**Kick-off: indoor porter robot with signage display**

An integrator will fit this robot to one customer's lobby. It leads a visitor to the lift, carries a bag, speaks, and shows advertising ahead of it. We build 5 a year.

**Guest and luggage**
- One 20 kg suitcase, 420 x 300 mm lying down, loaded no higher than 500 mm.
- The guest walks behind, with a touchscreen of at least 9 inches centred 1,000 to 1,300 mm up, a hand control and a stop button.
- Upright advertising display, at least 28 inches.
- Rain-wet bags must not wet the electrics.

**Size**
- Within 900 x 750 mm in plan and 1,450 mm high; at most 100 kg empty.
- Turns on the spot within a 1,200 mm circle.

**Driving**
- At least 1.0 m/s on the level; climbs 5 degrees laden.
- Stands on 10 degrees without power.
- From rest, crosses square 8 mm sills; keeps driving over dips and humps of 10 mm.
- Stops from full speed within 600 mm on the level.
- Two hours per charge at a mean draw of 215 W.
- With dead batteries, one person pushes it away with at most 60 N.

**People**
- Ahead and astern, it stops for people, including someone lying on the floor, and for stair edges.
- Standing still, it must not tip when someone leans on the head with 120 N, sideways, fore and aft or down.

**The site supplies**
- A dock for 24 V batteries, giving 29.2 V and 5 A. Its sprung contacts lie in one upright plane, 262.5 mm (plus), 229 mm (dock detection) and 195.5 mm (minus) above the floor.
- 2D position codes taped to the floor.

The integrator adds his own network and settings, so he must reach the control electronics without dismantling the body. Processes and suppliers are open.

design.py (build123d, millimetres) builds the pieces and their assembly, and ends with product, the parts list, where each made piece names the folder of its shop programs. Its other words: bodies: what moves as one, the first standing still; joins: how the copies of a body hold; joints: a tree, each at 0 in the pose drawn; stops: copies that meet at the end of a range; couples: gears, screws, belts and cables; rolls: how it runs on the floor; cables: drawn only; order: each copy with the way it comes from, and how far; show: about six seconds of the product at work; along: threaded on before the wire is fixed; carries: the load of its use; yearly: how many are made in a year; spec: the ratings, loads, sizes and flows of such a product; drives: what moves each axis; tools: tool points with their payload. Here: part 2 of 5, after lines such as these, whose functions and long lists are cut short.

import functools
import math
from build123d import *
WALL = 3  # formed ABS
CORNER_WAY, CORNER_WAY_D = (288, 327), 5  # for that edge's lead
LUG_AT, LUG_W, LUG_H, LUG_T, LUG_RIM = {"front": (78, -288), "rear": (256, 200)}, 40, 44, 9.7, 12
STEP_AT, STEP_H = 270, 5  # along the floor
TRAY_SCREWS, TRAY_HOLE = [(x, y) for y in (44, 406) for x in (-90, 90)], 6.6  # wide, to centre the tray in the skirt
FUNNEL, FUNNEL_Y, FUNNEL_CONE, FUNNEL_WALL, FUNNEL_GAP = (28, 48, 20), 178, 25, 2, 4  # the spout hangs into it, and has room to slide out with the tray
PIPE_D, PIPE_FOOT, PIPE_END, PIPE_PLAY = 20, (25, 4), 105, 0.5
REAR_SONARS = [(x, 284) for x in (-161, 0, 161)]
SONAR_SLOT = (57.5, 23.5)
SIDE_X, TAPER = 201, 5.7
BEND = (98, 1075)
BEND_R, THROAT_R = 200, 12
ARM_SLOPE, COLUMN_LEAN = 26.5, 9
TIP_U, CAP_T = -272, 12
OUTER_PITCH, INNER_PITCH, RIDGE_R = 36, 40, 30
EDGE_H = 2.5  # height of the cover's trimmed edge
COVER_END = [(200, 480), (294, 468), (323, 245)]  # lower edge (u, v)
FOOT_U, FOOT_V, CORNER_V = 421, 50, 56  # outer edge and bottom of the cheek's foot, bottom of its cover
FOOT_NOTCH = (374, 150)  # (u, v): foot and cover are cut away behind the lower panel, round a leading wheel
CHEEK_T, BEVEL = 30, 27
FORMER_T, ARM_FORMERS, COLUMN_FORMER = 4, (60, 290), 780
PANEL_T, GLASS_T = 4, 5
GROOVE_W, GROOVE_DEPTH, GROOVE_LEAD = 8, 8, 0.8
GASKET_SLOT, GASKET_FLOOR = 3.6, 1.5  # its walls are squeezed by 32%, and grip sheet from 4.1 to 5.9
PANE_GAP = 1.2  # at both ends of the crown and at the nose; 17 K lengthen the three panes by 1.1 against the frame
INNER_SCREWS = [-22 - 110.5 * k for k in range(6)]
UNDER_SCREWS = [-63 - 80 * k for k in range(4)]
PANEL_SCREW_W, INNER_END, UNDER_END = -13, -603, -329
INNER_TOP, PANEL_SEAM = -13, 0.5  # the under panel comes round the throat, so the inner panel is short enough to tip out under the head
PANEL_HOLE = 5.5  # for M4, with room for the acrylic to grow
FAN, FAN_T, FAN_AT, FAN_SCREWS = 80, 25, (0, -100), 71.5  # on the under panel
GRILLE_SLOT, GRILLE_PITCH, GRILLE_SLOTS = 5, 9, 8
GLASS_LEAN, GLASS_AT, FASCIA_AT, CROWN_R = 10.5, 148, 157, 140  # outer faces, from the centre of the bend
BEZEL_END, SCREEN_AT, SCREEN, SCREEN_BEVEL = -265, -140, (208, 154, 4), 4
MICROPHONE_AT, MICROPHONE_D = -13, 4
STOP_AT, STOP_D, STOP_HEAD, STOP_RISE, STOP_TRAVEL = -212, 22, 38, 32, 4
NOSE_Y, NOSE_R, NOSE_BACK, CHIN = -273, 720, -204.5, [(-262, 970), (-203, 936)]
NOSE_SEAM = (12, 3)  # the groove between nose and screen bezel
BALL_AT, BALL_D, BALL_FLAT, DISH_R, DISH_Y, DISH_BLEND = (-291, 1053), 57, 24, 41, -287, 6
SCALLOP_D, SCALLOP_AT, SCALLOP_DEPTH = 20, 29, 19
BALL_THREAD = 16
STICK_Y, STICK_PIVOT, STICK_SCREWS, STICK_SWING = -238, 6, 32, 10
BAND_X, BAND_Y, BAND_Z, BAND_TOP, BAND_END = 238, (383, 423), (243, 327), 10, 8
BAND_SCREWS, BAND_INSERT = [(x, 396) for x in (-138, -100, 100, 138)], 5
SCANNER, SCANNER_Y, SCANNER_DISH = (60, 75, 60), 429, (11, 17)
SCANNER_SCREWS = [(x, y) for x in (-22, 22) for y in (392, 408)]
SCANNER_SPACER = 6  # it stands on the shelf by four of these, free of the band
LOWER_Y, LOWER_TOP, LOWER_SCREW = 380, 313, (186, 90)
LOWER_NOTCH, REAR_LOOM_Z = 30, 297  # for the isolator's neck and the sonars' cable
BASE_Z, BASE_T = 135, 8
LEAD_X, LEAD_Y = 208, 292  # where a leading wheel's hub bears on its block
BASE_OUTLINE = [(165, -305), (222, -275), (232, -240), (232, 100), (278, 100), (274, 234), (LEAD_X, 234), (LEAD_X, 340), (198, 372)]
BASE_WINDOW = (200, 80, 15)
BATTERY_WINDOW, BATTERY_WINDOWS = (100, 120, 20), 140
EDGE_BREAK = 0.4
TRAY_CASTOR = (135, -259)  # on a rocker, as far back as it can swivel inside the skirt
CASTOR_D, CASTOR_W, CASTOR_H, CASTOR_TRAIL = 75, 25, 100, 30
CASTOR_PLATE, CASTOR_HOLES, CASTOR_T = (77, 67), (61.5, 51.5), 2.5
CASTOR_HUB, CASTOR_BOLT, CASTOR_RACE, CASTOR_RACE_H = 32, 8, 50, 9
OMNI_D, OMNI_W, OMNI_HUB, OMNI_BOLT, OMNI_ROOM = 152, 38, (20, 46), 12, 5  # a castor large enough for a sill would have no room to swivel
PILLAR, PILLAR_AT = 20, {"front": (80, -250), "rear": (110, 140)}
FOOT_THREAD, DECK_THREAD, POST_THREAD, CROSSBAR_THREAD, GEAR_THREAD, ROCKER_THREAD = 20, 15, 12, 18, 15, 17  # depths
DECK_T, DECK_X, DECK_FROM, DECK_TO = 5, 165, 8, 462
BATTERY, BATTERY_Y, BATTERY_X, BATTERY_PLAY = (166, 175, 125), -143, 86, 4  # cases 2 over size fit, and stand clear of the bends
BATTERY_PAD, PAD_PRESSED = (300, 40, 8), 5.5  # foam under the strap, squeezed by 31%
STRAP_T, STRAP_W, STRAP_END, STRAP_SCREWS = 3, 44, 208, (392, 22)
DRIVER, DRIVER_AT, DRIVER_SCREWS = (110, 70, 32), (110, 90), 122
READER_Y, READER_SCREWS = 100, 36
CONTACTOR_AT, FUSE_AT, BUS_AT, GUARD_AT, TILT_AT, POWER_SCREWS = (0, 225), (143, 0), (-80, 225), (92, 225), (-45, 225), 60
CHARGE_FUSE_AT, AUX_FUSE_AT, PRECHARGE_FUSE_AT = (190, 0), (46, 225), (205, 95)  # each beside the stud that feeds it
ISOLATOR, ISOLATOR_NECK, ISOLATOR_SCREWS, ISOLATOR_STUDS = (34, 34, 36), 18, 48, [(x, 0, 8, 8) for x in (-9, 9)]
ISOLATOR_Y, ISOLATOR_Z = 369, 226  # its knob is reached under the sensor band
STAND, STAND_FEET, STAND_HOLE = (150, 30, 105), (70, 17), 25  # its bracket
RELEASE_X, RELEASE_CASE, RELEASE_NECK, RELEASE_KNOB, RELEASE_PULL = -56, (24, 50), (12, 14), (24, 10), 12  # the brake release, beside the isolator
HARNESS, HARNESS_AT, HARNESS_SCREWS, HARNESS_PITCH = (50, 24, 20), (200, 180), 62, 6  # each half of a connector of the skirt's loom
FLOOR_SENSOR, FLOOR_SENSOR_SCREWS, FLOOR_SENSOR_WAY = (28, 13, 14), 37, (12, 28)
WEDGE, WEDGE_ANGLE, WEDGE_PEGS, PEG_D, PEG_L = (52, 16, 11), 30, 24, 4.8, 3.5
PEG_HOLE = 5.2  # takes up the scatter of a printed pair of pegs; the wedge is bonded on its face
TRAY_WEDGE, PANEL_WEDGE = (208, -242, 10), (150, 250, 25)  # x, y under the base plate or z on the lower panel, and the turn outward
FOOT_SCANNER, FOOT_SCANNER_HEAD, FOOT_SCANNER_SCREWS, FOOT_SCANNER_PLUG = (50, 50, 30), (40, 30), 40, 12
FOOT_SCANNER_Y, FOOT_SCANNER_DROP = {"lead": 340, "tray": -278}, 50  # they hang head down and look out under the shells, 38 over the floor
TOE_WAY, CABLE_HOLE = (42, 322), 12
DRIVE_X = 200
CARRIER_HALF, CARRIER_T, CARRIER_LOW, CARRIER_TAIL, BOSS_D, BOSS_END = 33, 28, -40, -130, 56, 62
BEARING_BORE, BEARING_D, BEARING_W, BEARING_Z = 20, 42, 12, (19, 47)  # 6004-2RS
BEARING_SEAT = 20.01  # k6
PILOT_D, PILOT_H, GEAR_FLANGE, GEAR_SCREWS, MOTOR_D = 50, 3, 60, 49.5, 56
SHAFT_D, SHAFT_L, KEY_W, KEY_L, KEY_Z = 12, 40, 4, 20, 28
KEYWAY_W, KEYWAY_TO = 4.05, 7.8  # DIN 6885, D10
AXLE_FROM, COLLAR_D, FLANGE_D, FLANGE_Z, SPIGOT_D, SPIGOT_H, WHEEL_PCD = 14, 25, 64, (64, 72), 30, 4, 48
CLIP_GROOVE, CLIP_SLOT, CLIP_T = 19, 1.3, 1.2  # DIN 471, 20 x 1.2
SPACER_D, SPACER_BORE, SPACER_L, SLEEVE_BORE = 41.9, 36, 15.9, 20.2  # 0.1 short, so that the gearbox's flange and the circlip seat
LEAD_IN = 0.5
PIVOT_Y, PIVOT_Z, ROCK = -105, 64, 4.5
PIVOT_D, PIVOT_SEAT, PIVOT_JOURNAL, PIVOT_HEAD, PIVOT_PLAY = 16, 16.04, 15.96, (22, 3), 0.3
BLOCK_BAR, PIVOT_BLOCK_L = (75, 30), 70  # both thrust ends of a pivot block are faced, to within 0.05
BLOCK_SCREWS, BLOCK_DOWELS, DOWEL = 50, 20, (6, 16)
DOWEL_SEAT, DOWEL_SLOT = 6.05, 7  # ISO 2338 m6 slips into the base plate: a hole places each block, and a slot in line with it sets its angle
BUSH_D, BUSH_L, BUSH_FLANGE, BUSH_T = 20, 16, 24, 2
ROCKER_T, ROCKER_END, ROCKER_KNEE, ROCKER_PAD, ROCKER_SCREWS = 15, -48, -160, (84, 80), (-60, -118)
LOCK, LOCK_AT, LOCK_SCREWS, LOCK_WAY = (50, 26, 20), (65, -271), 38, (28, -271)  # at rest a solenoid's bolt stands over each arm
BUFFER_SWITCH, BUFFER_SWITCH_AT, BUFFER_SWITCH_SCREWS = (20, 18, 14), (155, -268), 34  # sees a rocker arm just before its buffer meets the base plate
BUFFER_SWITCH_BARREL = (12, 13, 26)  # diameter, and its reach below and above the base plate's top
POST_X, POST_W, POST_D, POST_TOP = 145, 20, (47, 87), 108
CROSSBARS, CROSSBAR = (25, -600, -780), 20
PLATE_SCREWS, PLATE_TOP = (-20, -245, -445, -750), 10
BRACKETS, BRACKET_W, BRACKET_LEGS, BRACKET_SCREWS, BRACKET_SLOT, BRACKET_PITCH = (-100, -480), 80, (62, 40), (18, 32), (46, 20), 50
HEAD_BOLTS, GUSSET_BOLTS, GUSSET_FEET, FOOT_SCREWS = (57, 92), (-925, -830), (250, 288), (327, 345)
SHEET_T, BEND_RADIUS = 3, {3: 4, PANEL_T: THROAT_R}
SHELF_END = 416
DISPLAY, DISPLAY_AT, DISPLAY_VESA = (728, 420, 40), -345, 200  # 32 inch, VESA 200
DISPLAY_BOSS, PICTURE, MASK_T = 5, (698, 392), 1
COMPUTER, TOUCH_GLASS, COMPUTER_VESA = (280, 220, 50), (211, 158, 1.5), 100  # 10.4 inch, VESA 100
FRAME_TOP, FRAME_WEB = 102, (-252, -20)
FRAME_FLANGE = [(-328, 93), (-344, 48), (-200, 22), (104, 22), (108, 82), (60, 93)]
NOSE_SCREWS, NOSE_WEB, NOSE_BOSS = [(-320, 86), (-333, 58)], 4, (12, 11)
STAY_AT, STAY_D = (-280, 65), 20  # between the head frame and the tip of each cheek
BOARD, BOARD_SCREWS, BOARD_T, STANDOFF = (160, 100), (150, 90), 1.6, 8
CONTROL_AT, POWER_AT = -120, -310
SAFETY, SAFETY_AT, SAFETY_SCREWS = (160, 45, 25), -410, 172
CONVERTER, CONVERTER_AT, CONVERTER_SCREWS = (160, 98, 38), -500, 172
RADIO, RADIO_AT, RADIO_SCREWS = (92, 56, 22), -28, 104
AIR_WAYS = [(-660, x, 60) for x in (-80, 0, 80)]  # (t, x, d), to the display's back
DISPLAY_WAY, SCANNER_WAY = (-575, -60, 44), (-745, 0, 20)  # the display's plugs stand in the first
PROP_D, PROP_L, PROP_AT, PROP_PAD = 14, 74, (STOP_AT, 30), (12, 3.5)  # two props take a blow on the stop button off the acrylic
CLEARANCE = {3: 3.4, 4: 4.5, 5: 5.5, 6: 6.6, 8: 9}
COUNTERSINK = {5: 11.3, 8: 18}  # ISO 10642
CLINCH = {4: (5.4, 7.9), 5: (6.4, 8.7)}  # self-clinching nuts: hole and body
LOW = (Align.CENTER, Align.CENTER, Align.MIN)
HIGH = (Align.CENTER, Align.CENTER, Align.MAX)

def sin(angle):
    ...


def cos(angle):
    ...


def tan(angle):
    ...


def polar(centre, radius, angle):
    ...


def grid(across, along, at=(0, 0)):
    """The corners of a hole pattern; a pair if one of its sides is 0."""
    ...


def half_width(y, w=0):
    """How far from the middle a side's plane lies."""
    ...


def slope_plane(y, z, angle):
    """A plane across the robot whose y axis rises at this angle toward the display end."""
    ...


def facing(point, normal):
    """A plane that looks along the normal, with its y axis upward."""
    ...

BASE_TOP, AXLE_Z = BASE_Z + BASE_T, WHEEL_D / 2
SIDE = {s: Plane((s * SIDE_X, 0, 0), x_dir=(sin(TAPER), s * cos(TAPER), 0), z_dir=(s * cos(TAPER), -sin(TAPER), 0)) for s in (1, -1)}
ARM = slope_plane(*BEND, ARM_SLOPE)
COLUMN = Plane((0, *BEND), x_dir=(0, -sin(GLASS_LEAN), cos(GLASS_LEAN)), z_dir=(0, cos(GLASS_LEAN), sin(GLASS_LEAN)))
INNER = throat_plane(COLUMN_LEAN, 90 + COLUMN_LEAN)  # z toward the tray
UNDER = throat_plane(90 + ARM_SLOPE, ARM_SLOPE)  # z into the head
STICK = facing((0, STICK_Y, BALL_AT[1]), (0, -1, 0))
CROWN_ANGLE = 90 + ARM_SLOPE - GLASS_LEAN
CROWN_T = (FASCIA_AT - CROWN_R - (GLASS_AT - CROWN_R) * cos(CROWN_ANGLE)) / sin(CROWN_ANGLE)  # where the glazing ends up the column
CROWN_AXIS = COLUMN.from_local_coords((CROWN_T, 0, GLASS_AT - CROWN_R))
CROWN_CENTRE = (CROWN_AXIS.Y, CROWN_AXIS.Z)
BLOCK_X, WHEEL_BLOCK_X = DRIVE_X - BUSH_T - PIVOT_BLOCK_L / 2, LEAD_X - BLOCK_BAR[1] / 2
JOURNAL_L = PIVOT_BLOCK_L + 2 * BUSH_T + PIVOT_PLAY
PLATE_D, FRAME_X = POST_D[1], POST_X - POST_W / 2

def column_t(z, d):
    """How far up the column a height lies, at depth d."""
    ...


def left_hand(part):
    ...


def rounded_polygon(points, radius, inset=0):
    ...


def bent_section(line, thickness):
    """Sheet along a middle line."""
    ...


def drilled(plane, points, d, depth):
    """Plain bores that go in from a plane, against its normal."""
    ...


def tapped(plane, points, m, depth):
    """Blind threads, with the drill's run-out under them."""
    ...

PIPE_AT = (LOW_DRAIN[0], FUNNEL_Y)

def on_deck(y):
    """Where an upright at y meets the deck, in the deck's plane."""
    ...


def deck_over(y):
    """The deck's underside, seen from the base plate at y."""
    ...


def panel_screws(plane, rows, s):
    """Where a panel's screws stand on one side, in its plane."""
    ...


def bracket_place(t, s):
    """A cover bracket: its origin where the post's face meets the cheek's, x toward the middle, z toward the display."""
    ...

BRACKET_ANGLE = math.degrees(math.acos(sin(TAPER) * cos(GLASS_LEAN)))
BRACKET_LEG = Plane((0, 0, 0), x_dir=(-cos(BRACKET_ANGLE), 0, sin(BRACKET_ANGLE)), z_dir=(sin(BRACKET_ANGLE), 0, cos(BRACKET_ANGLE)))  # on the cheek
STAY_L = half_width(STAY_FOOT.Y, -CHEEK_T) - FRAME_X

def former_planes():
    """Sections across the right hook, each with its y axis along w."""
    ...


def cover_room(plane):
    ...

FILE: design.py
def former(plane):
    with BuildPart() as rib:
        with BuildSketch():
            add(cover_room(plane))
            with Locations((THROAT_R + 8, 0)):
                Rectangle(BEND_R - THROAT_R - 16, 100, align=Align.MIN, mode=Mode.INTERSECT)
            with Locations((BEND_R / 2, 30)):
                Circle(18, mode=Mode.SUBTRACT)
        extrude(amount=FORMER_T / 2, both=True)
    return rib.part


def make_arm_former():
    return former(former_planes()[0])


def make_column_former():
    return former(former_planes()[-1])


def end_wall_plane():
    """Along the cover's edge behind the skirt, with its y axis along w."""
    along = (Vector(COVER_END[2]) - Vector(COVER_END[1])).normalized()
    return Plane(COVER_END[1], x_dir=along, z_dir=(along.Y, -along.X, 0)).offset(-FORMER_T / 2 - 0.5)


def make_cover_end_wall():
    with BuildPart() as wall:
        with BuildSketch():
            with Locations((-8, 0)):
                Rectangle(math.dist(*COVER_END[1:]) + 7, 100, align=Align.MIN)
            for side in (-1, 1):
                add(cover_room(end_wall_plane().offset(side * FORMER_T / 2)), mode=Mode.INTERSECT)
        extrude(amount=FORMER_T / 2, both=True)
    return wall.part


def former_place(plane, s):
    (u, v, _), (du, dv, _) = plane.origin, plane.x_dir
    return SIDE[s].location * Plane((s * u, v, 0), x_dir=(s * du, dv, 0), z_dir=(dv, -s * du, 0)).location


@functools.cache
def make_end_cap_right():
    top, bottom = (BEND[1] + r / cos(ARM_SLOPE) + (TIP_U - BEND[0]) * tan(ARM_SLOPE) for r in (BEND_R, THROAT_R))
    peak = (BEND_R - THROAT_R) / (1 / tan(OUTER_PITCH) + 1 / tan(INNER_PITCH))
    ridge = top - peak / tan(OUTER_PITCH) / cos(ARM_SLOPE)
    face, along = Plane((TIP_U, 0, 0), x_dir=(0, 1, 0), z_dir=(1, 0, 0)), (cos(ARM_SLOPE), sin(ARM_SLOPE), 0)
    with BuildPart() as cap:
        with BuildSketch(face) as end:
            Polygon((bottom - 2, -CHEEK_T), (top - BEVEL / cos(ARM_SLOPE), -CHEEK_T), (top + 1, BEVEL - CHEEK_T - 1), (top + 1, EDGE_H + 1), (ridge, peak + EDGE_H + 1), (bottom - 2, EDGE_H), align=None)
            fillet(end.vertices().sort_by(Axis.Y)[-1], RIDGE_R * 1.2)
        extrude(amount=-CAP_T / cos(ARM_SLOPE), dir=along)
        fillet(cap.faces().filter_by(Axis.X).sort_by(Axis.X)[0].edges(), 2.5)
        with BuildSketch(face):  # spigot, inside the cover
            add(rounded_polygon([(bottom, 0), (top, 0), (ridge, peak)], 6, 7))
            add(rounded_polygon([(bottom, 0), (top, 0), (ridge, peak)], 4, 10), mode=Mode.SUBTRACT)
        extrude(amount=8, dir=along)
    return cap.part


def make_end_cap_left():
    return left_hand(make_end_cap_right())


def make_corner_cover_right():
    front, top = COVER_END[-1][0] - 1, COVER_END[-1][1] - 1.5
    ridge = front + 13
    height = EDGE_H + (FOOT_U - ridge) * tan(OUTER_PITCH)
    points = [(front + 1, 0), (FOOT_U, 0), (FOOT_U, EDGE_H), (ridge - 5, height + 5 * tan(OUTER_PITCH)), (front - 1, height - 2)]
    wheel_room = Pos(LEAD_X + OMNI_HUB[1] / 2, LEAD_Y) * Box(OMNI_W + 2 * OMNI_ROOM, OMNI_D + 2 * OMNI_ROOM, FOOT_NOTCH[1], align=LOW, mode=Mode.PRIVATE)
    cuts = [SIDE[1].to_local_coords(cut) for cut in (wheel_room, *drilled(Plane.XY.offset(CORNER_V + WALL), [CORNER_WAY], CORNER_WAY_D, WALL))]
    with BuildPart() as cover:
        with BuildSketch(Plane.XZ.offset(-top)) as section_:
            Polygon(*points, align=None)
            fillet(section_.vertices().sort_by(Axis.Y)[-1], 8)
        extrude(amount=top - CORNER_V, dir=(0, -1, 0))
        with BuildSketch(Plane.XZ.offset(WALL - top)):
            Polygon((front + 5, 0), (FOOT_U - 8, 0), (FOOT_U - 8, 4), (ridge - 3, height - 2), (front + 3, height - 5), align=None)
        extrude(amount=top - CORNER_V - 2 * WALL, dir=(0, -1, 0), mode=Mode.SUBTRACT)
        add(cuts, mode=Mode.SUBTRACT)
    return cover.part


def make_corner_cover_left():
    return left_hand(make_corner_cover_right())


# ---- Panels between the cheeks

def tapered_panel(plane, start, end, w):
    """A flat panel's outline from one side's plane w to the other's."""
    ends = [(half_width(plane.from_local_coords((0, y)).Y, w), y) for y in (start, end)]
    return rounded_polygon([*ends, *((-x, y) for x, y in ends[::-1])], 0)


def make_inner_panel():
    with BuildPart() as panel:
        with BuildSketch():
            add(tapered_panel(INNER, INNER_END, INNER_TOP, -0.8))
            with Locations([p for s in (1, -1) for p in panel_screws(INNER, INNER_SCREWS, s)]):
                Circle(PANEL_HOLE / 2, mode=Mode.SUBTRACT)
            with Locations((0, STOP_AT)):
                Circle(22.3 / 2, mode=Mode.SUBTRACT)  # IEC 60947-5-1 panel hole
        extrude(amount=PANEL_T, dir=(0, 0, -1))
    return panel.part


def under_panel_line():
    """The middle of the sheet: up the arm, round the throat and down to the inner panel."""
    end, beyond = (UNDER.to_local_coords(INNER.from_local_coords((0, y, -PANEL_T / 2))) for y in (INNER_TOP + PANEL_SEAM, 0))
    knee = end.Y + (beyond.Y - end.Y) * (PANEL_T / 2 - end.Z) / (beyond.Z - end.Z)
    return [(UNDER_END, PANEL_T / 2), (knee, PANEL_T / 2), (end.Y, end.Z)]


def make_under_panel():
    """With x up the arm."""
    line = under_panel_line()
    bend_start = line[1][0] - (THROAT_R + PANEL_T / 2) * tan((Vector(line[2]) - Vector(line[1])).get_angle(Vector(1, 0)) / 2)
    with BuildPart() as panel:
        add(bent(line, PANEL_T, 500))
        with BuildSketch(Plane.XY.rotated((0, 0, -90))):
            add(tapered_panel(UNDER, UNDER_END, bend_start, -0.7))
            with Locations((0, bend_start)):  # the lip
                Rectangle(2 * half_width(UNDER.from_local_coords((0, bend_start)).Y, -0.7), 2 * THROAT_R, align=(Align.CENTER, Align.MIN))
            with Locations([p for s in (1, -1) for p in panel_screws(UNDER, UNDER_SCREWS, s)]):
                Circle(PANEL_HOLE / 2, mode=Mode.SUBTRACT)
            with Locations(grid(FAN_SCREWS, FAN_SCREWS, FAN_AT)):
                Circle(CLEARANCE[4] / 2, mode=Mode.SUBTRACT)
            for y in ((k - (GRILLE_SLOTS - 1) / 2) * GRILLE_PITCH for k in range(GRILLE_SLOTS)):  # the warm air leaves here
                with Locations((FAN_AT[0], FAN_AT[1] + y)):
                    SlotOverall(round(2 * math.sqrt((FAN / 2 - 2) ** 2 - y ** 2)), GRILLE_SLOT, mode=Mode.SUBTRACT)
        extrude(amount=40, both=True, mode=Mode.INTERSECT)
    return panel.part


IN_GROOVE = GROOVE_DEPTH - GASKET_FLOOR - CHEEK_T - 0.6
GLAZING = Plane(COLUMN.offset(GLASS_AT - GLASS_T).origin, x_dir=(-1, 0, 0), z_dir=COLUMN.z_dir)
MASK_D = PLATE_D + SHEET_T + DISPLAY_BOSS + DISPLAY[2]
MASK = GLAZING.offset(MASK_D - GLASS_AT + GLASS_T)
FASCIA = ARM.offset(FASCIA_AT - GLASS_T)


def upright_pane(plane, d, level, top, w, thickness, window=None):
    """A sheet that stands on the sensor band or on the shelf behind it, at depth d of the column."""
    foot, band = (column_t(z + 0.2, d) for z in (level, BAND_Z[1]))
    with BuildPart() as pane:
        with BuildSketch():
            add(tapered_panel(plane, foot, top, w))
            with Locations((0, band)):  # the scanner stands in this notch
                RectangleRounded(SCANNER[0] + 3, 2 * SCANNER[2] + 6, 3, mode=Mode.SUBTRACT)
            if window:
                with Locations((0, DISPLAY_AT)):
                    Rectangle(DISPLAY[1], DISPLAY[0])
                    RectangleRounded(*window, 2, mode=Mode.SUBTRACT)
        extrude(amount=thickness, dir=(0, 0, 1))
    return pane.part


def make_glazing():
    return upright_pane(GLAZING, GLASS_AT - GLASS_T, BAND_Z[1], CROWN_T - PANE_GAP, IN_GROOVE, GLASS_T)


def make_display_mask():
    return upright_pane(MASK, MASK_D, SHELF_Z + PANEL_SEAM, DISPLAY_AT, -CHEEK_T - 0.5, MASK_T, PICTURE[::-1])


def crown_half_width(angle):
    return half_width(polar(CROWN_CENTRE, CROWN_R - GLASS_T / 2, GLASS_LEAN + angle)[0], IN_GROOVE)


def make_crown():
    """About its own axis, along x; it starts on the y axis."""
    with BuildPart() as crown:
        with BuildSketch():
            with Locations((0, CROWN_R - GLASS_T / 2)):
                Rectangle(500, GLASS_T)
        revolve(axis=Axis.X, revolution_arc=CROWN_ANGLE)
        for k in range(-1, 14):  # the ends follow the tapering cheeks
            angle = k * CROWN_ANGLE / 12
            with BuildSketch(Plane.XY.rotated((angle, 0, 0))):
                with Locations((0, CROWN_R)):
                    Rectangle(2 * crown_half_width(angle), 30)
        loft(mode=Mode.INTERSECT)
    return crown.part


def make_screen_bezel():
    top = ARM.to_local_coords(CROWN_AXIS).Y
    with BuildPart() as bezel:
        with BuildSketch():
            add(tapered_panel(FASCIA, BEZEL_END, top - PANE_GAP, IN_GROOVE))
            with Locations((0, SCREEN_AT)):
                RectangleRounded(*SCREEN, mode=Mode.SUBTRACT)
        extrude(amount=GLASS_T, dir=(0, 0, 1))
        chamfer(bezel.faces().sort_by(Axis.Z)[-1].inner_wires()[0].edges(), SCREEN_BEVEL)
        chamfer(bezel.edges().group_by(Axis.Z)[-1].sort_by(Axis.Y)[0], NOSE_SEAM[1])
        with Locations((0, MICROPHONE_AT)):
            Hole(MICROPHONE_D / 2)
    return bezel.part


def nose_body(inset):
    (chin_y, chin_z), (heel_y, heel_z) = CHIN
    with BuildPart(mode=Mode.PRIVATE) as body:
        with Locations((0, NOSE_Y + NOSE_R, heel_z - 20)):
            Cylinder(NOSE_R - inset, 250, align=LOW)
        with Locations((0, NOSE_BACK + inset, 0)):
            Box(340, 200, 2600, align=(Align.CENTER, Align.MAX, Align.CENTER), mode=Mode.INTERSECT)
        split(bisect_by=ARM.offset(FASCIA_AT - inset), keep=Keep.BOTTOM)
        split(bisect_by=slope_plane(heel_y, heel_z, math.degrees(math.atan2(heel_z - chin_z, heel_y - chin_y))).offset(inset), keep=Keep.TOP)
        fillet([e for e in body.edges() if e.bounding_box().size.X > 300 and e.center().Y < chin_y + 8], 9 - inset)
    return body.part


def nose_seats():
    """Where the nose's webs bear on the head frame, looking inward."""
    return [facing(ARM.from_local_coords((s * FRAME_X, *p)), (-s, 0, 0)).location for s in (1, -1) for p in NOSE_SCREWS]


def nose_seam(inset):
    """The nose's half of the groove under the screen bezel."""
    wide, deep = NOSE_SEAM
    foot, level = BEZEL_END - wide + deep - inset * tan(45 / 2), FASCIA_AT - deep - inset
    with BuildPart(mode=Mode.PRIVATE) as groove:
        with BuildSketch(Plane(ARM.location * Plane.YZ.location)):
            Polygon((foot, level), (BEZEL_END, level), (BEZEL_END, level + 2 * deep), (foot - 2 * deep, level + 2 * deep), align=None)
        extrude(amount=SIDE_X, both=True)
    return groove.part


@functools.cache
def make_nose():
    with BuildPart(mode=Mode.PRIVATE) as room:
        add(nose_body(WALL))
        add(nose_seam(WALL), mode=Mode.SUBTRACT)
        with BuildSketch(Plane.YZ.offset(FRAME_X), Plane.YZ.offset(-FRAME_X - NOSE_WEB)):  # webs that are screwed to the head frame
            Rectangle(800, 2600)
        extrude(amount=NOSE_WEB, mode=Mode.SUBTRACT)
        for place in nose_seats():
            add(drilled(Plane(place), [(0, 0)], *NOSE_BOSS), mode=Mode.SUBTRACT)
        with BuildSketch(STICK):  # pad for the joystick
            RectangleRounded(STICK_SCREWS + 14, STICK_SCREWS + 14, 5)
        extrude(amount=40, mode=Mode.SUBTRACT)
        with Locations((0, DISH_Y, BALL_AT[1])):
            Sphere(DISH_R + WALL, mode=Mode.SUBTRACT)
    with BuildPart() as nose:
        add(nose_body(0))
        with Locations((0, DISH_Y, BALL_AT[1])):
            Sphere(DISH_R, mode=Mode.SUBTRACT)
        fillet(nose.faces().filter_by(GeomType.SPHERE).edges(), DISH_BLEND)
        add([room.part, nose_seam(0)], mode=Mode.SUBTRACT)
        for s in (1, -1):
            split(bisect_by=SIDE[s].offset(-CHEEK_T - 0.4), keep=Keep.BOTTOM)
        split(bisect_by=Plane(ARM.location * Pos(0, BEZEL_END - PANE_GAP) * Rot(90, 0, 0)), keep=Keep.TOP)
        add(drilled(STICK.offset(20), [(0, 0)], 20, 21), mode=Mode.SUBTRACT)
        add(drilled(STICK.offset(8), grid(STICK_SCREWS, STICK_SCREWS), 4, 8), mode=Mode.SUBTRACT)  # for heat-set inserts M3
        for place in nose_seats():
            add(drilled(Plane(place), [(0, 0)], 5, 9), mode=Mode.SUBTRACT)  # for heat-set inserts M4
    return nose.part


def make_ball():
    """About its centre, with the flat and the thread toward +z."""
    with BuildPart() as ball:
        Sphere(BALL_D / 2)
        split(bisect_by=Plane.XY.offset(BALL_FLAT), keep=Keep.BOTTOM)
        with PolarLocations(SCALLOP_AT, 4, 45):  # finger scallops
            with Locations((0, 0, BALL_FLAT - SCALLOP_DEPTH + SCALLOP_D / 2)):
                Cylinder(SCALLOP_D / 2, 20, align=LOW, mode=Mode.SUBTRACT)
                Sphere(SCALLOP_D / 2, mode=Mode.SUBTRACT)
        add(tapped(Plane.XY.offset(BALL_FLAT), [(0, 0)], 6, BALL_THREAD), mode=Mode.SUBTRACT)
    return ball.part


def band_pocket():
    """In (x, z); it is open underneath, where the driver reaches the scanner's screws."""
    return Pos(0, BAND_Z[1] - BAND_TOP) * RectangleRounded(2 * (BAND_X - BAND_END), 120, 9, align=(Align.CENTER, Align.MAX), mode=Mode.PRIVATE)


def make_sensor_band():
    pocket = band_pocket()
    with BuildPart() as band:
        with Locations((0, BAND_Y[0], BAND_Z[0])):
            Box(2 * BAND_X, BAND_Y[1] - BAND_Y[0], BAND_Z[1] - BAND_Z[0], align=(Align.CENTER, Align.MIN, Align.MIN))
        with BuildSketch(Plane.XZ.offset(WALL - BAND_Y[1])):
            add(pocket)
        extrude(amount=50, mode=Mode.SUBTRACT)
        with BuildSketch(Plane.XZ.offset(-BAND_Y[1])):
            with Locations(REAR_SONARS):
                SlotOverall(*SONAR_SLOT, rotation=90)
        extrude(amount=WALL, mode=Mode.SUBTRACT)
        add(drilled(Plane.XY.offset(BAND_Z[1]), SCANNER_SCREWS, SCANNER_SPACER + 1, BAND_TOP), mode=Mode.SUBTRACT)
        add(drilled(Plane.XY.offset(SHELF_Z + BAND_INSERT + 1), BAND_SCREWS, 5, BAND_INSERT + 1), mode=Mode.SUBTRACT)  # for heat-set inserts M4
    return band.part


LOWER = facing((0, LOWER_Y - PANEL_T, 0), (0, 1, 0))
LOWER_W = 2 * round(half_width(LOWER_Y - PANEL_T, -CHEEK_T) - 0.5)


def wedge_place(end, s):
    """Under a floor sensor's wedge, whose thick side is toward +y."""
    x, at, turn = TRAY_WEDGE if end == "tray" else PANEL_WEDGE
    origin, out, thick = ((s * x, at, BASE_Z), (0, 0, -1), (-s * sin(turn), cos(turn), 0)) if end == "tray" else ((s * x, LOWER_Y, at), (0, 1, 0), (-s * sin(turn), 0, cos(turn)))
    return Plane(origin, x_dir=Vector(thick).cross(Vector(out)), z_dir=out).location


def wedge_pegs(end):
    return [(wedge_place(end, s) * Pos(*p)).position for s in (1, -1) for p in grid(WEDGE_PEGS, 0)]


def wedge_way(end, s, z=0):
    """Where a floor sensor's cable passes the plate or panel."""
    return (wedge_place(end, s) * Pos(s * FLOOR_SENSOR_WAY[0], FLOOR_SENSOR_WAY[1], z)).position


WEDGE_FACE = slope_plane(0, WEDGE[2], WEDGE_ANGLE)


def make_sensor_wedge():  # aims a floor sensor ahead of the wheels
    with BuildPart() as wedge:
        Box(*WEDGE[:2], 2 * WEDGE[2], align=LOW)
        split(bisect_by=WEDGE_FACE, keep=Keep.BOTTOM)
        with Locations(grid(WEDGE_PEGS, 0)):
            Cylinder(PEG_D / 2, PEG_L, align=HIGH)
        chamfer(wedge.edges().group_by(Axis.Z)[0], LEAD_IN)
        add(drilled(WEDGE_FACE, grid(FLOOR_SENSOR_SCREWS, 0), 4, 7.5), mode=Mode.SUBTRACT)  # for heat-set inserts M3
    return wedge.part


def make_lower_panel():
    with BuildPart() as panel:
        with BuildSketch():
            with Locations((0, FOOT_V)):
                Rectangle(LOWER_W, LOWER_TOP - FOOT_V, align=(Align.CENTER, Align.MIN))
            with Locations(grid(2 * LOWER_SCREW[0], 0, (0, LOWER_SCREW[1]))):
                Circle(CLEARANCE[5] / 2, mode=Mode.SUBTRACT)
            for size, points in ((PEG_HOLE, wedge_pegs("panel")), (CABLE_HOLE, [wedge_way("panel", s) for s in (1, -1)])):  # floor sensors
                with Locations([(p.X, p.Z) for p in points]):
                    Circle(size / 2, mode=Mode.SUBTRACT)
            with Locations((0, LOWER_TOP), (-RELEASE_X, LOWER_TOP)):
                SlotCenterToCenter(2 * (LOWER_TOP - ISOLATOR_Z), LOWER_NOTCH, rotation=90, mode=Mode.SUBTRACT)
        extrude(amount=PANEL_T)
    return panel.part


# ---- Chassis

def base_threads():
    """The base plate's tapped holes by their size."""
    return {
        6: [*GUSSET_PLACES, *LUG_PLACES["rear"]],
        5: [*grid(*STRAP_SCREWS, (0, BATTERY_Y)), *grid(2 * LOWER_SCREW[0], 0, (0, PANEL_BRACKET_Y)), *STAND_PLACES, *LUG_PLACES["front"]],
        4: [*UNIT_PLACES, *LOCK_PLACES, *FOOT_SCANNER_POSTS],
    }


UNIT_PLACES = [*(p for pitch, (x, y) in ((DRIVER_SCREWS, DRIVER_AT), (HARNESS_SCREWS, HARNESS_AT), (BUFFER_SWITCH_SCREWS, BUFFER_SWITCH_AT)) for s in (1, -1) for p in grid(pitch, 0, (s * x, y))),
               *(p for at in (CONTACTOR_AT, FUSE_AT, BUS_AT, GUARD_AT, TILT_AT, CHARGE_FUSE_AT, AUX_FUSE_AT, PRECHARGE_FUSE_AT) for p in grid(0, POWER_SCREWS, at))]
LOCK_PLACES = [p for s in (1, -1) for p in grid(0, LOCK_SCREWS, (s * LOCK_AT[0], LOCK_AT[1]))]
FOOT_SCANNER_POSTS = [p for y in FOOT_SCANNER_Y.values() for p in grid(FOOT_SCANNER_SCREWS, FOOT_SCANNER_SCREWS, (0, y))]
FOOT_SCANNER_WAYS = {end: (0, y - math.copysign(FOOT_SCANNER_PLUG, y)) for end, y in FOOT_SCANNER_Y.items()}
GUSSET_PLACES = [(s * (POST_X + POST_W / 2 + 19), y) for s in (1, -1) for y in GUSSET_FEET]
BLOCK_PLACES, DOWEL_PLACES = ([*(p for s in (1, -1) for p in grid(pitch, 0, (s * BLOCK_X, PIVOT_Y))), *(p for s in (1, -1) for p in grid(0, pitch, (s * WHEEL_BLOCK_X, LEAD_Y)))]
                              for pitch in (BLOCK_SCREWS, BLOCK_DOWELS))

PILLAR_PLACES = {end: [(s * x, y) for s in (1, -1)] for end, (x, y) in PILLAR_AT.items()}
LUG_PLACES = {end: [(s * x, y) for s in (1, -1)] for end, (x, y) in LUG_AT.items()}
POST_FEET = [(s * POST_X, y) for s in (1, -1) for y in FOOT_SCREWS]
PANEL_BRACKET_Y = LOWER_Y - 24
STAND_PLACES = grid(STAND_FEET[0], 0, (0, ISOLATOR_Y - STAND_FEET[1]))
READER_PLACES = grid(READER_SCREWS, READER_SCREWS, (0, READER_Y))
SNAP_BUSH_PLACES = [*(tuple(wedge_way("tray", s))[:2] for s in (1, -1)), TOE_WAY, LOCK_WAY, *FOOT_SCANNER_WAYS.values()]
BASE_DRILLED = {CLEARANCE[4]: READER_PLACES, PEG_HOLE: [(p.X, p.Y) for p in wedge_pegs("tray")]}
BASE_WAYS = [(0, READER_Y, 20), (*PIPE_AT, PIPE_D + PIPE_PLAY), *((*p, CABLE_HOLE) for p in SNAP_BUSH_PLACES),
             *((s * BUFFER_SWITCH_AT[0], BUFFER_SWITCH_AT[1], BUFFER_SWITCH_BARREL[0] + 1) for s in (1, -1))]  # the code reader's plug stands in the first


def dowel_seats():
    """A hole and a slot for each block."""
    with BuildSketch(mode=Mode.PRIVATE) as seats:
        for hole, slot in zip(DOWEL_PLACES[::2], DOWEL_PLACES[1::2]):
            with Locations(hole):
                Circle(DOWEL_SEAT / 2)
            with Locations(slot):
                SlotOverall(DOWEL_SLOT, DOWEL_SEAT, rotation=90 if hole[0] == slot[0] else 0)
    return seats.sketch


def make_base_plate():
    with BuildPart() as plate:
        with BuildSketch():
            add(rounded_polygon([*BASE_OUTLINE, *((-x, y) for x, y in BASE_OUTLINE[::-1])], 6))
            RectangleRounded(*BASE_WINDOW, mode=Mode.SUBTRACT)  # over the motors' plugs
            with Locations(grid(BATTERY_WINDOWS, 0, (0, BATTERY_Y))):
                RectangleRounded(*BATTERY_WINDOW, mode=Mode.SUBTRACT)
        extrude(amount=BASE_T)
        chamfer(plate.edges().group_by(Axis.Z)[0] + plate.edges().group_by(Axis.Z)[-1], EDGE_BREAK)
        with BuildSketch():
            add(dowel_seats())
        extrude(amount=BASE_T, mode=Mode.SUBTRACT)
        chamfer(plate.edges(Select.LAST).group_by(Axis.Z)[0], LEAD_IN)
        with BuildSketch():
            plain = {CLEARANCE[8]: [*POST_FEET, *PILLAR_PLACES["front"], *PILLAR_PLACES["rear"]], **BASE_DRILLED}
            for d, points in (*plain.items(), *base_threads().items(), *((d, [(x, y)]) for x, y, d in BASE_WAYS)):
                with Locations(points):
                    Circle(d / 2)
        extrude(amount=BASE_T, mode=Mode.SUBTRACT)
        with Locations([(*p, BASE_T) for p in BLOCK_PLACES]):
            CounterSinkHole(CLEARANCE[8] / 2, COUNTERSINK[8] / 2, counter_sink_angle=90)
    return plate.part


def pillar_head(end):
    return deck_over(PILLAR_AT[end][1])


def pillar(end):
    top = pillar_head(end)
    with BuildPart() as bar:
        Box(PILLAR, PILLAR, top.origin.Z + 5, align=LOW)
        split(bisect_by=top, keep=Keep.BOTTOM)
        add(tapped(-Plane.XY, [(0, 0)], 8, FOOT_THREAD) + tapped(top, [(0, 0)], 5, DECK_THREAD), mode=Mode.SUBTRACT)
    return bar.part


def make_front_pillar():
    return pillar("front")


def make_rear_pillar():
    return pillar("rear")


DECK_SCREWS = [(x, on_deck(y)) for places in PILLAR_PLACES.values() for x, y in places]


def make_deck():
    with BuildPart() as deck:
        with BuildSketch():
            with Locations((0, (DECK_FROM + DECK_TO) / 2)):
                RectangleRounded(2 * DECK_X, DECK_TO - DECK_FROM, 25)
                with GridLocations(104, 120, 3, 3):
                    Circle(38, mode=Mode.SUBTRACT)
            with Locations(TRAY_SCREWS):
                Circle(5 / 2, mode=Mode.SUBTRACT)
            with Locations((PIPE_AT[0], on_deck(FUNNEL_Y + FUNNEL[1] / 2))):  # the drain's funnel stands free in this notch
                SlotOverall(2 * (FUNNEL[1] + FUNNEL_GAP), FUNNEL[0] + 2 * FUNNEL_GAP, rotation=90, mode=Mode.SUBTRACT)
        extrude(amount=DECK_T)
        with Locations([(*p, DECK_T) for p in DECK_SCREWS]):
            CounterSinkHole(CLEARANCE[5] / 2, COUNTERSINK[5] / 2, counter_sink_angle=90)
    return deck.part


def make_tray_packer():  # under the higher half of the tray's floor
    with BuildPart() as packer:
        with BuildSketch():
            with Locations((0, (DECK_FROM + STEP_AT) / 2)):
                RectangleRounded(2 * DECK_X - 20, STEP_AT - DECK_FROM - 36, 20)
            with Locations((0, STEP_AT / 2 + 12)):
                with GridLocations(140, 0, 2, 1):
                    RectangleRounded(70, 150, 20, mode=Mode.SUBTRACT)
            with Locations([p for p in TRAY_SCREWS if p[1] < STEP_AT]):
                Circle(CLEARANCE[5] / 2, mode=Mode.SUBTRACT)
        extrude(amount=STEP_H)
    return packer.part


# Bent pieces: their sections lie in (x, z), and the bends run along y.
BATTERY_TRAY_LINE = [(s * ((BATTERY[1] + STRAP_T) / 2 + BATTERY_PLAY), z) for s, z in ((-1, 20), (-1, STRAP_T / 2), (1, STRAP_T / 2), (1, 20))]
STRAP_SIDE, STRAP_TOP = BATTERY_X + BATTERY[0] / 2 + BATTERY_PLAY + STRAP_T / 2, BATTERY[2] + PAD_PRESSED + STRAP_T / 2
STRAP_LINE = [(-STRAP_END, STRAP_T / 2), (-STRAP_SIDE, STRAP_T / 2), (-STRAP_SIDE, STRAP_TOP), (STRAP_SIDE, STRAP_TOP), (STRAP_SIDE, STRAP_T / 2), (STRAP_END, STRAP_T / 2)]
PANEL_BRACKET_LINE = [(-14, -SHEET_T / 2), (LOWER_Y - PANEL_T - PANEL_BRACKET_Y - SHEET_T / 2, -SHEET_T / 2), (LOWER_Y - PANEL_T - PANEL_BRACKET_Y - SHEET_T / 2, LOWER_SCREW[1] - BASE_Z - 14)]
PANEL_BRACKET_FACE = Plane.YZ.shift_origin((0, 0, LOWER_SCREW[1] - BASE_Z)).offset(LOWER_Y - PANEL_T - PANEL_BRACKET_Y)
STAND_LINE = [(-STAND[1], SHEET_T / 2), (SHEET_T / 2, SHEET_T / 2), (SHEET_T / 2, STAND[2])]
GUSSET_LINE = [(SHEET_T / 2, 160), (SHEET_T / 2, SHEET_T / 2), (31, SHEET_T / 2)]
COVER_BRACKET_KNEE = (SHEET_T / 2 / tan(BRACKET_ANGLE) + SHEET_T / 2 / sin(BRACKET_ANGLE), -SHEET_T / 2)
COVER_BRACKET_LINE = [(BRACKET_LEGS[0], -SHEET_T / 2), COVER_BRACKET_KNEE, polar(COVER_BRACKET_KNEE, BRACKET_LEGS[1] + 1.5, 180 - BRACKET_ANGLE)]
HEAD_FRAME_LINE = [(s * (FRAME_X - SHEET_T / 2), z) for s, z in ((-1, 22), (-1, FRAME_TOP - SHEET_T / 2), (1, FRAME_TOP - SHEET_T / 2), (1, 22))]
SHELF_Z = BAND_Z[1] - BAND_TOP
SHELF_KNEE = (column_t(SHELF_Z - SHEET_T / 2, PLATE_D + SHEET_T / 2), PLATE_D + SHEET_T / 2)
EQUIPMENT_LINE = [(PLATE_TOP, SHELF_KNEE[1]), SHELF_KNEE, polar(SHELF_KNEE, SHELF_END - COLUMN.from_local_coords((SHELF_KNEE[0], 0, SHELF_KNEE[1])).Y, 90 + GLASS_LEAN)]


def bent(line, thickness, width):
    with BuildPart(mode=Mode.PRIVATE) as sheet:
        with BuildSketch(Plane.XZ):
            add(bent_section(line, thickness))
        extrude(amount=width / 2, both=True)
    return sheet.part


def make_battery_tray():
    with BuildPart() as tray:
        add(bent(BATTERY_TRAY_LINE, STRAP_T, 2 * STRAP_SIDE - 8))
        with BuildSketch():
            RectangleRounded(STRAP_W, 2 * STRAP_END, 5)
        extrude(amount=STRAP_T)
        with GridLocations(*STRAP_SCREWS[::-1], 2, 2):
            Hole(CLEARANCE[5] / 2)
    return tray.part


def make_battery_strap():
    with BuildPart() as strap:
        add(bent(STRAP_LINE, STRAP_T, STRAP_W))
        add(drilled(Plane.XY.offset(STRAP_T), grid(*STRAP_SCREWS), CLEARANCE[5], STRAP_T), mode=Mode.SUBTRACT)
    return strap.part


def make_panel_bracket():
    with BuildPart() as bracket:
        add(bent(PANEL_BRACKET_LINE, SHEET_T, 22))
        add(drilled(Plane.XY, [(0, 0)], CLEARANCE[5], SHEET_T), mode=Mode.SUBTRACT)
        add(drilled(PANEL_BRACKET_FACE, [(0, 0)], CLINCH[5][0], SHEET_T), mode=Mode.SUBTRACT)
    return bracket.part


def make_isolator_stand():
    face, level = Plane.YZ.offset(SHEET_T), ISOLATOR_Z - BASE_TOP
    with BuildPart() as stand:
        add(bent(STAND_LINE, SHEET_T, STAND[0]))
        add(drilled(Plane.XY.offset(SHEET_T), grid(0, STAND_FEET[0], (-STAND_FEET[1], 0)), CLEARANCE[5], SHEET_T), mode=Mode.SUBTRACT)
        add(drilled(face, [(0, level)], STAND_HOLE, SHEET_T) + drilled(face, grid(ISOLATOR_SCREWS, 0, (0, level)), CLINCH[4][0], SHEET_T), mode=Mode.SUBTRACT)
        add(drilled(face, [(-RELEASE_X, level)], RELEASE_NECK[0] + 0.5, SHEET_T), mode=Mode.SUBTRACT)
    return stand.part


# ---- Drive

ROCKER_SEAT = Plane((0, CASTOR_H - AXLE_Z, CARRIER_T / 2), x_dir=(1, 0, 0), z_dir=(0, 1, 0))
CARRIER_PIVOT = (PIVOT_Y, PIVOT_Z - AXLE_Z)


def carrier_outline():
    half, seat = CARRIER_HALF, ROCKER_SEAT.origin.Y
    with BuildSketch(mode=Mode.PRIVATE) as area:
        Polygon((half, CARRIER_LOW), (half, half), (-half, half), (-half, seat), (CARRIER_TAIL, seat), (CARRIER_TAIL, CARRIER_LOW), align=None)
        fillet(area.vertices().sort_by_distance((-half, seat))[1:], 3)
        fillet(area.vertices().sort_by_distance((-half, seat))[0], 10.5)
    return area.sketch


BORE_END = BEARING_Z[1] + BEARING_W


def make_drive_carrier_right():
    with BuildPart() as carrier:
        with BuildSketch():
            add(carrier_outline())
        extrude(amount=CARRIER_T)
        Cylinder(BOSS_D / 2, BOSS_END, align=LOW)
        with BuildSketch(Plane.XZ):  # the gearbox's pilot, the bearings' seat and its shoulder
            Polygon((0, 0), (PILOT_D / 2 + LEAD_IN, 0), (PILOT_D / 2, LEAD_IN), (PILOT_D / 2, PILOT_H), (BEARING_D / 2 + LEAD_IN, PILOT_H), (BEARING_D / 2, PILOT_H + LEAD_IN),
                    (BEARING_D / 2, BORE_END), (SPACER_BORE / 2, BORE_END), (SPACER_BORE / 2, BOSS_END), (0, BOSS_END), align=None)
        revolve(axis=Axis.Z, mode=Mode.SUBTRACT)
        add(tapped(-Plane.XY, grid(GEAR_SCREWS, GEAR_SCREWS), 5, GEAR_THREAD), mode=Mode.SUBTRACT)
        add(tapped(ROCKER_SEAT, [(x, 0) for x in ROCKER_SCREWS], 8, ROCKER_THREAD), mode=Mode.SUBTRACT)
        with Locations((*CARRIER_PIVOT, CARRIER_T)):
            CounterSinkHole(PIVOT_D / 2, PIVOT_D / 2 + LEAD_IN, counter_sink_angle=90)
    return carrier.part


def make_drive_carrier_left():
    return left_hand(make_drive_carrier_right())


def revolved(profile):
    with BuildPart(mode=Mode.PRIVATE) as body:
        with BuildSketch(Plane.XZ):
            add(rounded_polygon(profile, 0))
        revolve(axis=Axis.Z)
    return body.part


def make_axle():
    r, groove, end = BEARING_SEAT / 2, BEARING_Z[0], FLANGE_Z[1] + SPIGOT_H
    with BuildPart() as axle:
        add(revolved([(SHAFT_D / 2, AXLE_FROM), (r - LEAD_IN, AXLE_FROM), (r, AXLE_FROM + LEAD_IN), (r, groove - CLIP_SLOT), (CLIP_GROOVE / 2, groove - CLIP_SLOT), (CLIP_GROOVE / 2, groove), (r, groove),
                      (r, BORE_END), (COLLAR_D / 2, BORE_END), (COLLAR_D / 2, FLANGE_Z[0]), (FLANGE_D / 2, FLANGE_Z[0]), (FLANGE_D / 2, FLANGE_Z[1]),
                      (SPIGOT_D / 2, FLANGE_Z[1]), (SPIGOT_D / 2, end - LEAD_IN), (SPIGOT_D / 2 - LEAD_IN, end), (SHAFT_D / 2, end)]))
        Box(KEYWAY_TO, KEYWAY_W, end, align=(Align.MIN, Align.CENTER, Align.MIN), mode=Mode.SUBTRACT)
        add(drilled(Plane.XY.offset(FLANGE_Z[1]), WHEEL_SCREWS, 6, FLANGE_Z[1] - FLANGE_Z[0]), mode=Mode.SUBTRACT)
    return axle.part


WHEEL_SCREWS = [polar((0, 0), WHEEL_PCD / 2, 45 + 90 * k) for k in range(4)]


def spacer(outside, bore):
    with BuildPart() as ring:
        Cylinder(outside / 2, SPACER_L, align=LOW)
        chamfer(ring.edges().filter_by(GeomType.CIRCLE).group_by(Axis.Z)[-1], LEAD_IN)
        Hole(bore / 2)
    return ring.part


def make_bearing_spacer():  # against the outer rings
    return spacer(SPACER_D, SPACER_BORE)


def make_axle_sleeve():  # between the inner rings
    return spacer(COLLAR_D, SLEEVE_BORE)


ROCKER_HOLES = [(DRIVE_X + CARRIER_T / 2 - TRAY_CASTOR[0], y - TRAY_CASTOR[1]) for y in ROCKER_SCREWS]


def make_rocker_arm():  # about the castor's axis; turned over, it serves the left side
    (x, y), (side, end) = TRAY_CASTOR, (size / 2 for size in ROCKER_PAD)
    inner, outer = DRIVE_X - x, DRIVE_X + CARRIER_T - x
    with BuildPart() as arm:
        with BuildSketch():
            add(rounded_polygon([(side, -end), (side, end), (outer, ROCKER_KNEE - y), (outer, ROCKER_END - y), (inner, ROCKER_END - y), (inner, CARRIER_TAIL - y), (-side, end), (-side, -end)], 6))
            with Locations(grid(*CASTOR_HOLES)):
                Circle(8 / 2, mode=Mode.SUBTRACT)  # M8
            with Locations(ROCKER_HOLES):
                Circle(CLEARANCE[8] / 2, mode=Mode.SUBTRACT)
        extrude(amount=ROCKER_T)
    return arm.part


BLOCK_TOP, WHEEL_BLOCK_TOP = Plane.XY.offset(BASE_Z - PIVOT_Z), Plane.XY.offset(BASE_Z - OMNI_D / 2)
DOWEL_DEPTH = DOWEL[1] - BASE_T + 1


def hanging_block(top, long):
    """Flat bar on end, screwed and dowelled under the base plate."""
    wide = BLOCK_BAR[1]
    with BuildPart(mode=Mode.PRIVATE) as block:
        with BuildSketch(top):
            Rectangle(long, wide)
        extrude(amount=-top.origin.Z - wide / 2)
        add(tapped(top, grid(BLOCK_SCREWS, 0), 8, ROCKER_THREAD) + drilled(top, grid(BLOCK_DOWELS, 0), DOWEL[0], DOWEL_DEPTH), mode=Mode.SUBTRACT)
    return block.part


def make_pivot_block():  # about the pivot
    with BuildPart() as block:
        add(hanging_block(BLOCK_TOP, PIVOT_BLOCK_L))
        with Locations(Plane.YZ):
            Hole(BUSH_D / 2)
        chamfer(block.edges(Select.LAST).filter_by(GeomType.CIRCLE), LEAD_IN)
    return block.part


def make_wheel_block():  # about a leading wheel's axle
    with BuildPart() as block:
        add(hanging_block(WHEEL_BLOCK_TOP, BLOCK_BAR[0]))
        with Locations(Plane.XZ):
            Hole(OMNI_BOLT / 2)  # M12
    return block.part


def make_pivot_pin():  # from the carrier's inner face
    journal, seat, head, top = PIVOT_JOURNAL / 2, PIVOT_SEAT / 2, PIVOT_HEAD[0] / 2, CARRIER_T + PIVOT_HEAD[1]
    with BuildPart() as pin:
        add(revolved([(0, -JOURNAL_L), (journal - LEAD_IN, -JOURNAL_L), (journal, LEAD_IN - JOURNAL_L), (journal, 0), (seat, 1), (seat, CARRIER_T), (head, CARRIER_T), (head, top), (0, top)]))
        add(tapped((-Plane.XY).offset(JOURNAL_L), [(0, 0)], 8, ROCKER_THREAD), mode=Mode.SUBTRACT)
    return pin.part


def tube(outside, bore, length, z=0):
    with BuildPart(mode=Mode.PRIVATE) as ring:
        with BuildSketch(Plane.XY.offset(z)):
            Circle(outside / 2)
            Circle(bore / 2, mode=Mode.SUBTRACT)
        extrude(amount=length)
    return ring.part


# ---- Column and head frame

POST_MID = sum(POST_D) / 2
CROSSBAR_D = POST_D[0] + CROSSBAR / 2
POST_SIDE, POST_FRONT, POST_BACK = Plane.XZ.offset(POST_W / 2), Plane((0, 0, POST_D[0]), x_dir=(1, 0, 0), z_dir=(0, 0, -1)), Plane.XY.offset(POST_D[1])
POST_BOLTS = {CLEARANCE[6]: [(t, CROSSBAR_D) for t in CROSSBARS], CLEARANCE[8]: [(t, POST_MID) for t in HEAD_BOLTS]}
BRACKET_HOLES = [round(COLUMN.to_local_coords((bracket_place(t, 1) * Pos(*p)).position).X, 1) for t in BRACKETS for p in grid(0, BRACKET_PITCH, (BRACKET_SLOT[0], 0))]


def post_foot_planes():
    return [Plane(COLUMN.location.inverse() * Location((0, y, BASE_TOP), (180, 0, 0))) for y in FOOT_SCREWS]


def make_post():
    foot = column_t(BASE_TOP, POST_D[0]), column_t(BASE_TOP, POST_D[1])
    with BuildPart() as post:
        with BuildSketch(Plane.XZ):
            Polygon((foot[0], POST_D[0]), (POST_TOP, POST_D[0]), (POST_TOP, POST_D[1]), (foot[1], POST_D[1]), align=None)
        extrude(amount=POST_W / 2, both=True)
        for d, points in (*POST_BOLTS.items(), (6, [(t, POST_MID) for t in GUSSET_BOLTS])):
            add(drilled(POST_SIDE, points, d, POST_W), mode=Mode.SUBTRACT)
        add(tapped(POST_BACK, [(t, 0) for t in PLATE_SCREWS], 5, POST_THREAD) + tapped(POST_FRONT, [(t, 0) for t in BRACKET_HOLES], 5, POST_THREAD), mode=Mode.SUBTRACT)
        for plane in post_foot_planes():
            add(tapped(plane, [(0, 0)], 8, FOOT_THREAD), mode=Mode.SUBTRACT)
    return post.part


def make_crossbar():
    with BuildPart() as bar:
        Box(CROSSBAR, CROSSBAR, 2 * FRAME_X)
        add(tapped(Plane.XY.offset(FRAME_X), [(0, 0)], 6, CROSSBAR_THREAD) + tapped((-Plane.XY).offset(FRAME_X), [(0, 0)], 6, CROSSBAR_THREAD), mode=Mode.SUBTRACT)
    return bar.part


def on_post(t, d=POST_MID):
    """(y, z) of a point of the column."""
    point = COLUMN.from_local_coords((t, 0, d))
    return (point.Y, point.Z)


def make_gusset_right():  # x from the post's side, z from the base plate
    bolts = [(y, z - BASE_TOP) for y, z in map(on_post, GUSSET_BOLTS)]
    front, back, top = GUSSET_FEET[0] - 16, bolts[0][0] + 18, GUSSET_LINE[0][1]
    with BuildPart() as gusset:
        add(bent(GUSSET_LINE, SHEET_T, 800))
        with BuildSketch(Plane.YZ):
            Polygon((front, 0), (back, 0), (back, 40), (bolts[1][0] + 14, top), (bolts[1][0] - 18, top), (front, 25), align=None)
        extrude(amount=40, mode=Mode.INTERSECT)
        add(drilled(Plane.YZ.offset(SHEET_T), bolts, CLEARANCE[6], SHEET_T), mode=Mode.SUBTRACT)
        add(drilled(Plane.XY.offset(SHEET_T), [(19, y) for y in GUSSET_FEET], CLEARANCE[6], SHEET_T), mode=Mode.SUBTRACT)
    return gusset.part


def make_gusset_left():
    return left_hand(make_gusset_right())


def make_cover_bracket():
    with BuildPart() as bracket:
        add(bent(COVER_BRACKET_LINE, SHEET_T, BRACKET_W))
        with BuildSketch():
            with Locations(grid(0, BRACKET_PITCH, (BRACKET_SLOT[0], 0))):
                SlotOverall(BRACKET_SLOT[1], CLEARANCE[5] + 1.5)
        extrude(amount=-SHEET_T, mode=Mode.SUBTRACT)
        add(drilled(BRACKET_LEG.offset(SHEET_T), [(x, 0) for x in BRACKET_SCREWS], CLEARANCE[5], SHEET_T), mode=Mode.SUBTRACT)
    return bracket.part


def head_bolts():
    """The head frame's bolts, along and across the arm."""
    return [(p.Y, p.Z) for p in (ARM.to_local_coords(COLUMN.from_local_coords((t, 0, POST_MID))) for t in HEAD_BOLTS)]


def make_head_frame():
    (start, end), low = FRAME_WEB, FRAME_TOP - 3 * SHEET_T
    with BuildPart() as frame:
        add(bent(HEAD_FRAME_LINE, SHEET_T, 800))
        with BuildSketch(Plane.YZ):  # the flanges run on past the web, to the posts and to the nose
            Polygon(*FRAME_FLANGE, (end, low), (end, FRAME_TOP), (start, FRAME_TOP), (start, low), align=None)
        extrude(amount=FRAME_X, both=True, mode=Mode.INTERSECT)
        add(drilled(Plane.YZ.offset(FRAME_X), head_bolts(), CLEARANCE[8], 2 * FRAME_X) + drilled(Plane.YZ.offset(FRAME_X), NOSE_SCREWS, CLEARANCE[4], 2 * FRAME_X), mode=Mode.SUBTRACT)
        add(drilled(Plane.YZ.offset(FRAME_X), [STAY_AT], CLEARANCE[6], 2 * FRAME_X), mode=Mode.SUBTRACT)
        top = Plane.XY.offset(FRAME_TOP)
        add(drilled(top, grid(COMPUTER_VESA, COMPUTER_VESA, (0, SCREEN_AT)), CLEARANCE[4], SHEET_T) + drilled(top, [(0, SCREEN_AT), *grid(180, 0, (0, SCREEN_AT))], 50, SHEET_T), mode=Mode.SUBTRACT)
    return frame.part


def make_head_stay():  # mitred to the cheek's taper
    with BuildPart() as stay:
        add(tube(STAY_D, CLEARANCE[6], 2 * STAY_L))
        split(bisect_by=Plane((0, 0, STAY_L), z_dir=(-sin(TAPER), 0, cos(TAPER))), keep=Keep.BOTTOM)
    return stay.part


BOARD_POSTS = [p for t in (CONTROL_AT, POWER_AT) for p in grid(*BOARD_SCREWS[::-1], (t, 0))]
PLATE_THREADS = {3: [*BOARD_POSTS, *grid(0, RADIO_SCREWS, (RADIO_AT, 0)), *grid(0, SAFETY_SCREWS, (SAFETY_AT, 0))]}
SHELF = Plane(COLUMN.location.inverse() * Pos(0, 0, SHELF_Z))


def make_equipment_plate():
    back = Plane.XY.offset(PLATE_D + SHEET_T)
    with BuildPart() as plate:
        add(bent(EQUIPMENT_LINE, SHEET_T, 2 * POST_X + POST_W - 10))
        with BuildSketch(back):  # it is wider where it lies on the posts
            with Locations(((PLATE_TOP + SHELF_KNEE[0] + 15) / 2, 0)):
                Rectangle(PLATE_TOP - SHELF_KNEE[0] - 15, 2 * POST_X + POST_W)
        extrude(amount=SHEET_T, dir=(0, 0, -1))
        holes = {CLEARANCE[5]: [*((t, s * POST_X) for t in PLATE_SCREWS for s in (1, -1)), *grid(0, 2 * PROP_AT[1], (PROP_AT[0], 0))],
                 CLEARANCE[6]: grid(DISPLAY_VESA, DISPLAY_VESA, (DISPLAY_AT, 0)), CLINCH[4][0]: grid(0, CONVERTER_SCREWS, (CONVERTER_AT, 0)), **PLATE_THREADS}
        for d, points in (*holes.items(), *((d, [(t, x)]) for t, x, d in (DISPLAY_WAY, SCANNER_WAY, *AIR_WAYS))):
            add(drilled(back, points, d, SHEET_T), mode=Mode.SUBTRACT)
        add(drilled(SHELF, SCANNER_SCREWS, CLEARANCE[3], SHEET_T) + drilled(SHELF, BAND_SCREWS, CLEARANCE[4], SHEET_T), mode=Mode.SUBTRACT)
    return plate.part


def make_panel_prop():
    with BuildPart() as prop:
        Cylinder(PROP_D / 2, PROP_L, align=LOW)
        chamfer(prop.edges().filter_by(GeomType.CIRCLE), LEAD_IN)
        add(tapped(-Plane.XY, [(0, 0)], 5, POST_THREAD), mode=Mode.SUBTRACT)
    return prop.part


def make_board():  # the bare board of controller and power distribution
    with BuildPart() as board:
        with BuildSketch():
            Rectangle(*BOARD)
            with GridLocations(*BOARD_SCREWS, 2, 2):
                Circle(3.2 / 2, mode=Mode.SUBTRACT)
        extrude(amount=BOARD_T)
    return board.part


def make_control_board():
    return make_board()


def make_power_board():
    return make_board()


# ---- Bought units

def make_castor_plate():
    floor = 2 * CASTOR_T + CASTOR_RACE_H
    with BuildPart() as plate:
        Box(*CASTOR_PLATE, CASTOR_T, align=HIGH)
        fillet(plate.edges().filter_by(Axis.Z), 2.5 * CASTOR_T)
        with GridLocations(*CASTOR_HOLES, 2, 2):
            Hole(8.2 / 2)
        with Locations((0, 0, -CASTOR_T)):  # upper ball race
            Cone(0.36 * CASTOR_RACE, 0.46 * CASTOR_RACE, 0.45 * CASTOR_RACE_H, rotation=(180, 0, 0), align=LOW)
        with Locations((0, 0, -floor / 2 - 0.2)):  # king pin, riveted under the fork
            Cylinder(CASTOR_BOLT / 2 + 1, floor + 0.4 - CASTOR_T)
        with Locations((0, 0, -floor - 0.2)):
            Cone(0.8 * CASTOR_BOLT + 1, 0.6 * CASTOR_BOLT, 0.3 * CASTOR_BOLT, rotation=(180, 0, 0), align=LOW)
        Cylinder(0.8 * CASTOR_BOLT, CASTOR_T, mode=Mode.SUBTRACT)
    return plate.part


CASTOR_AXLE = Location((-CASTOR_TRAIL, 0, CASTOR_D / 2 - CASTOR_H), (90, 0, 0))
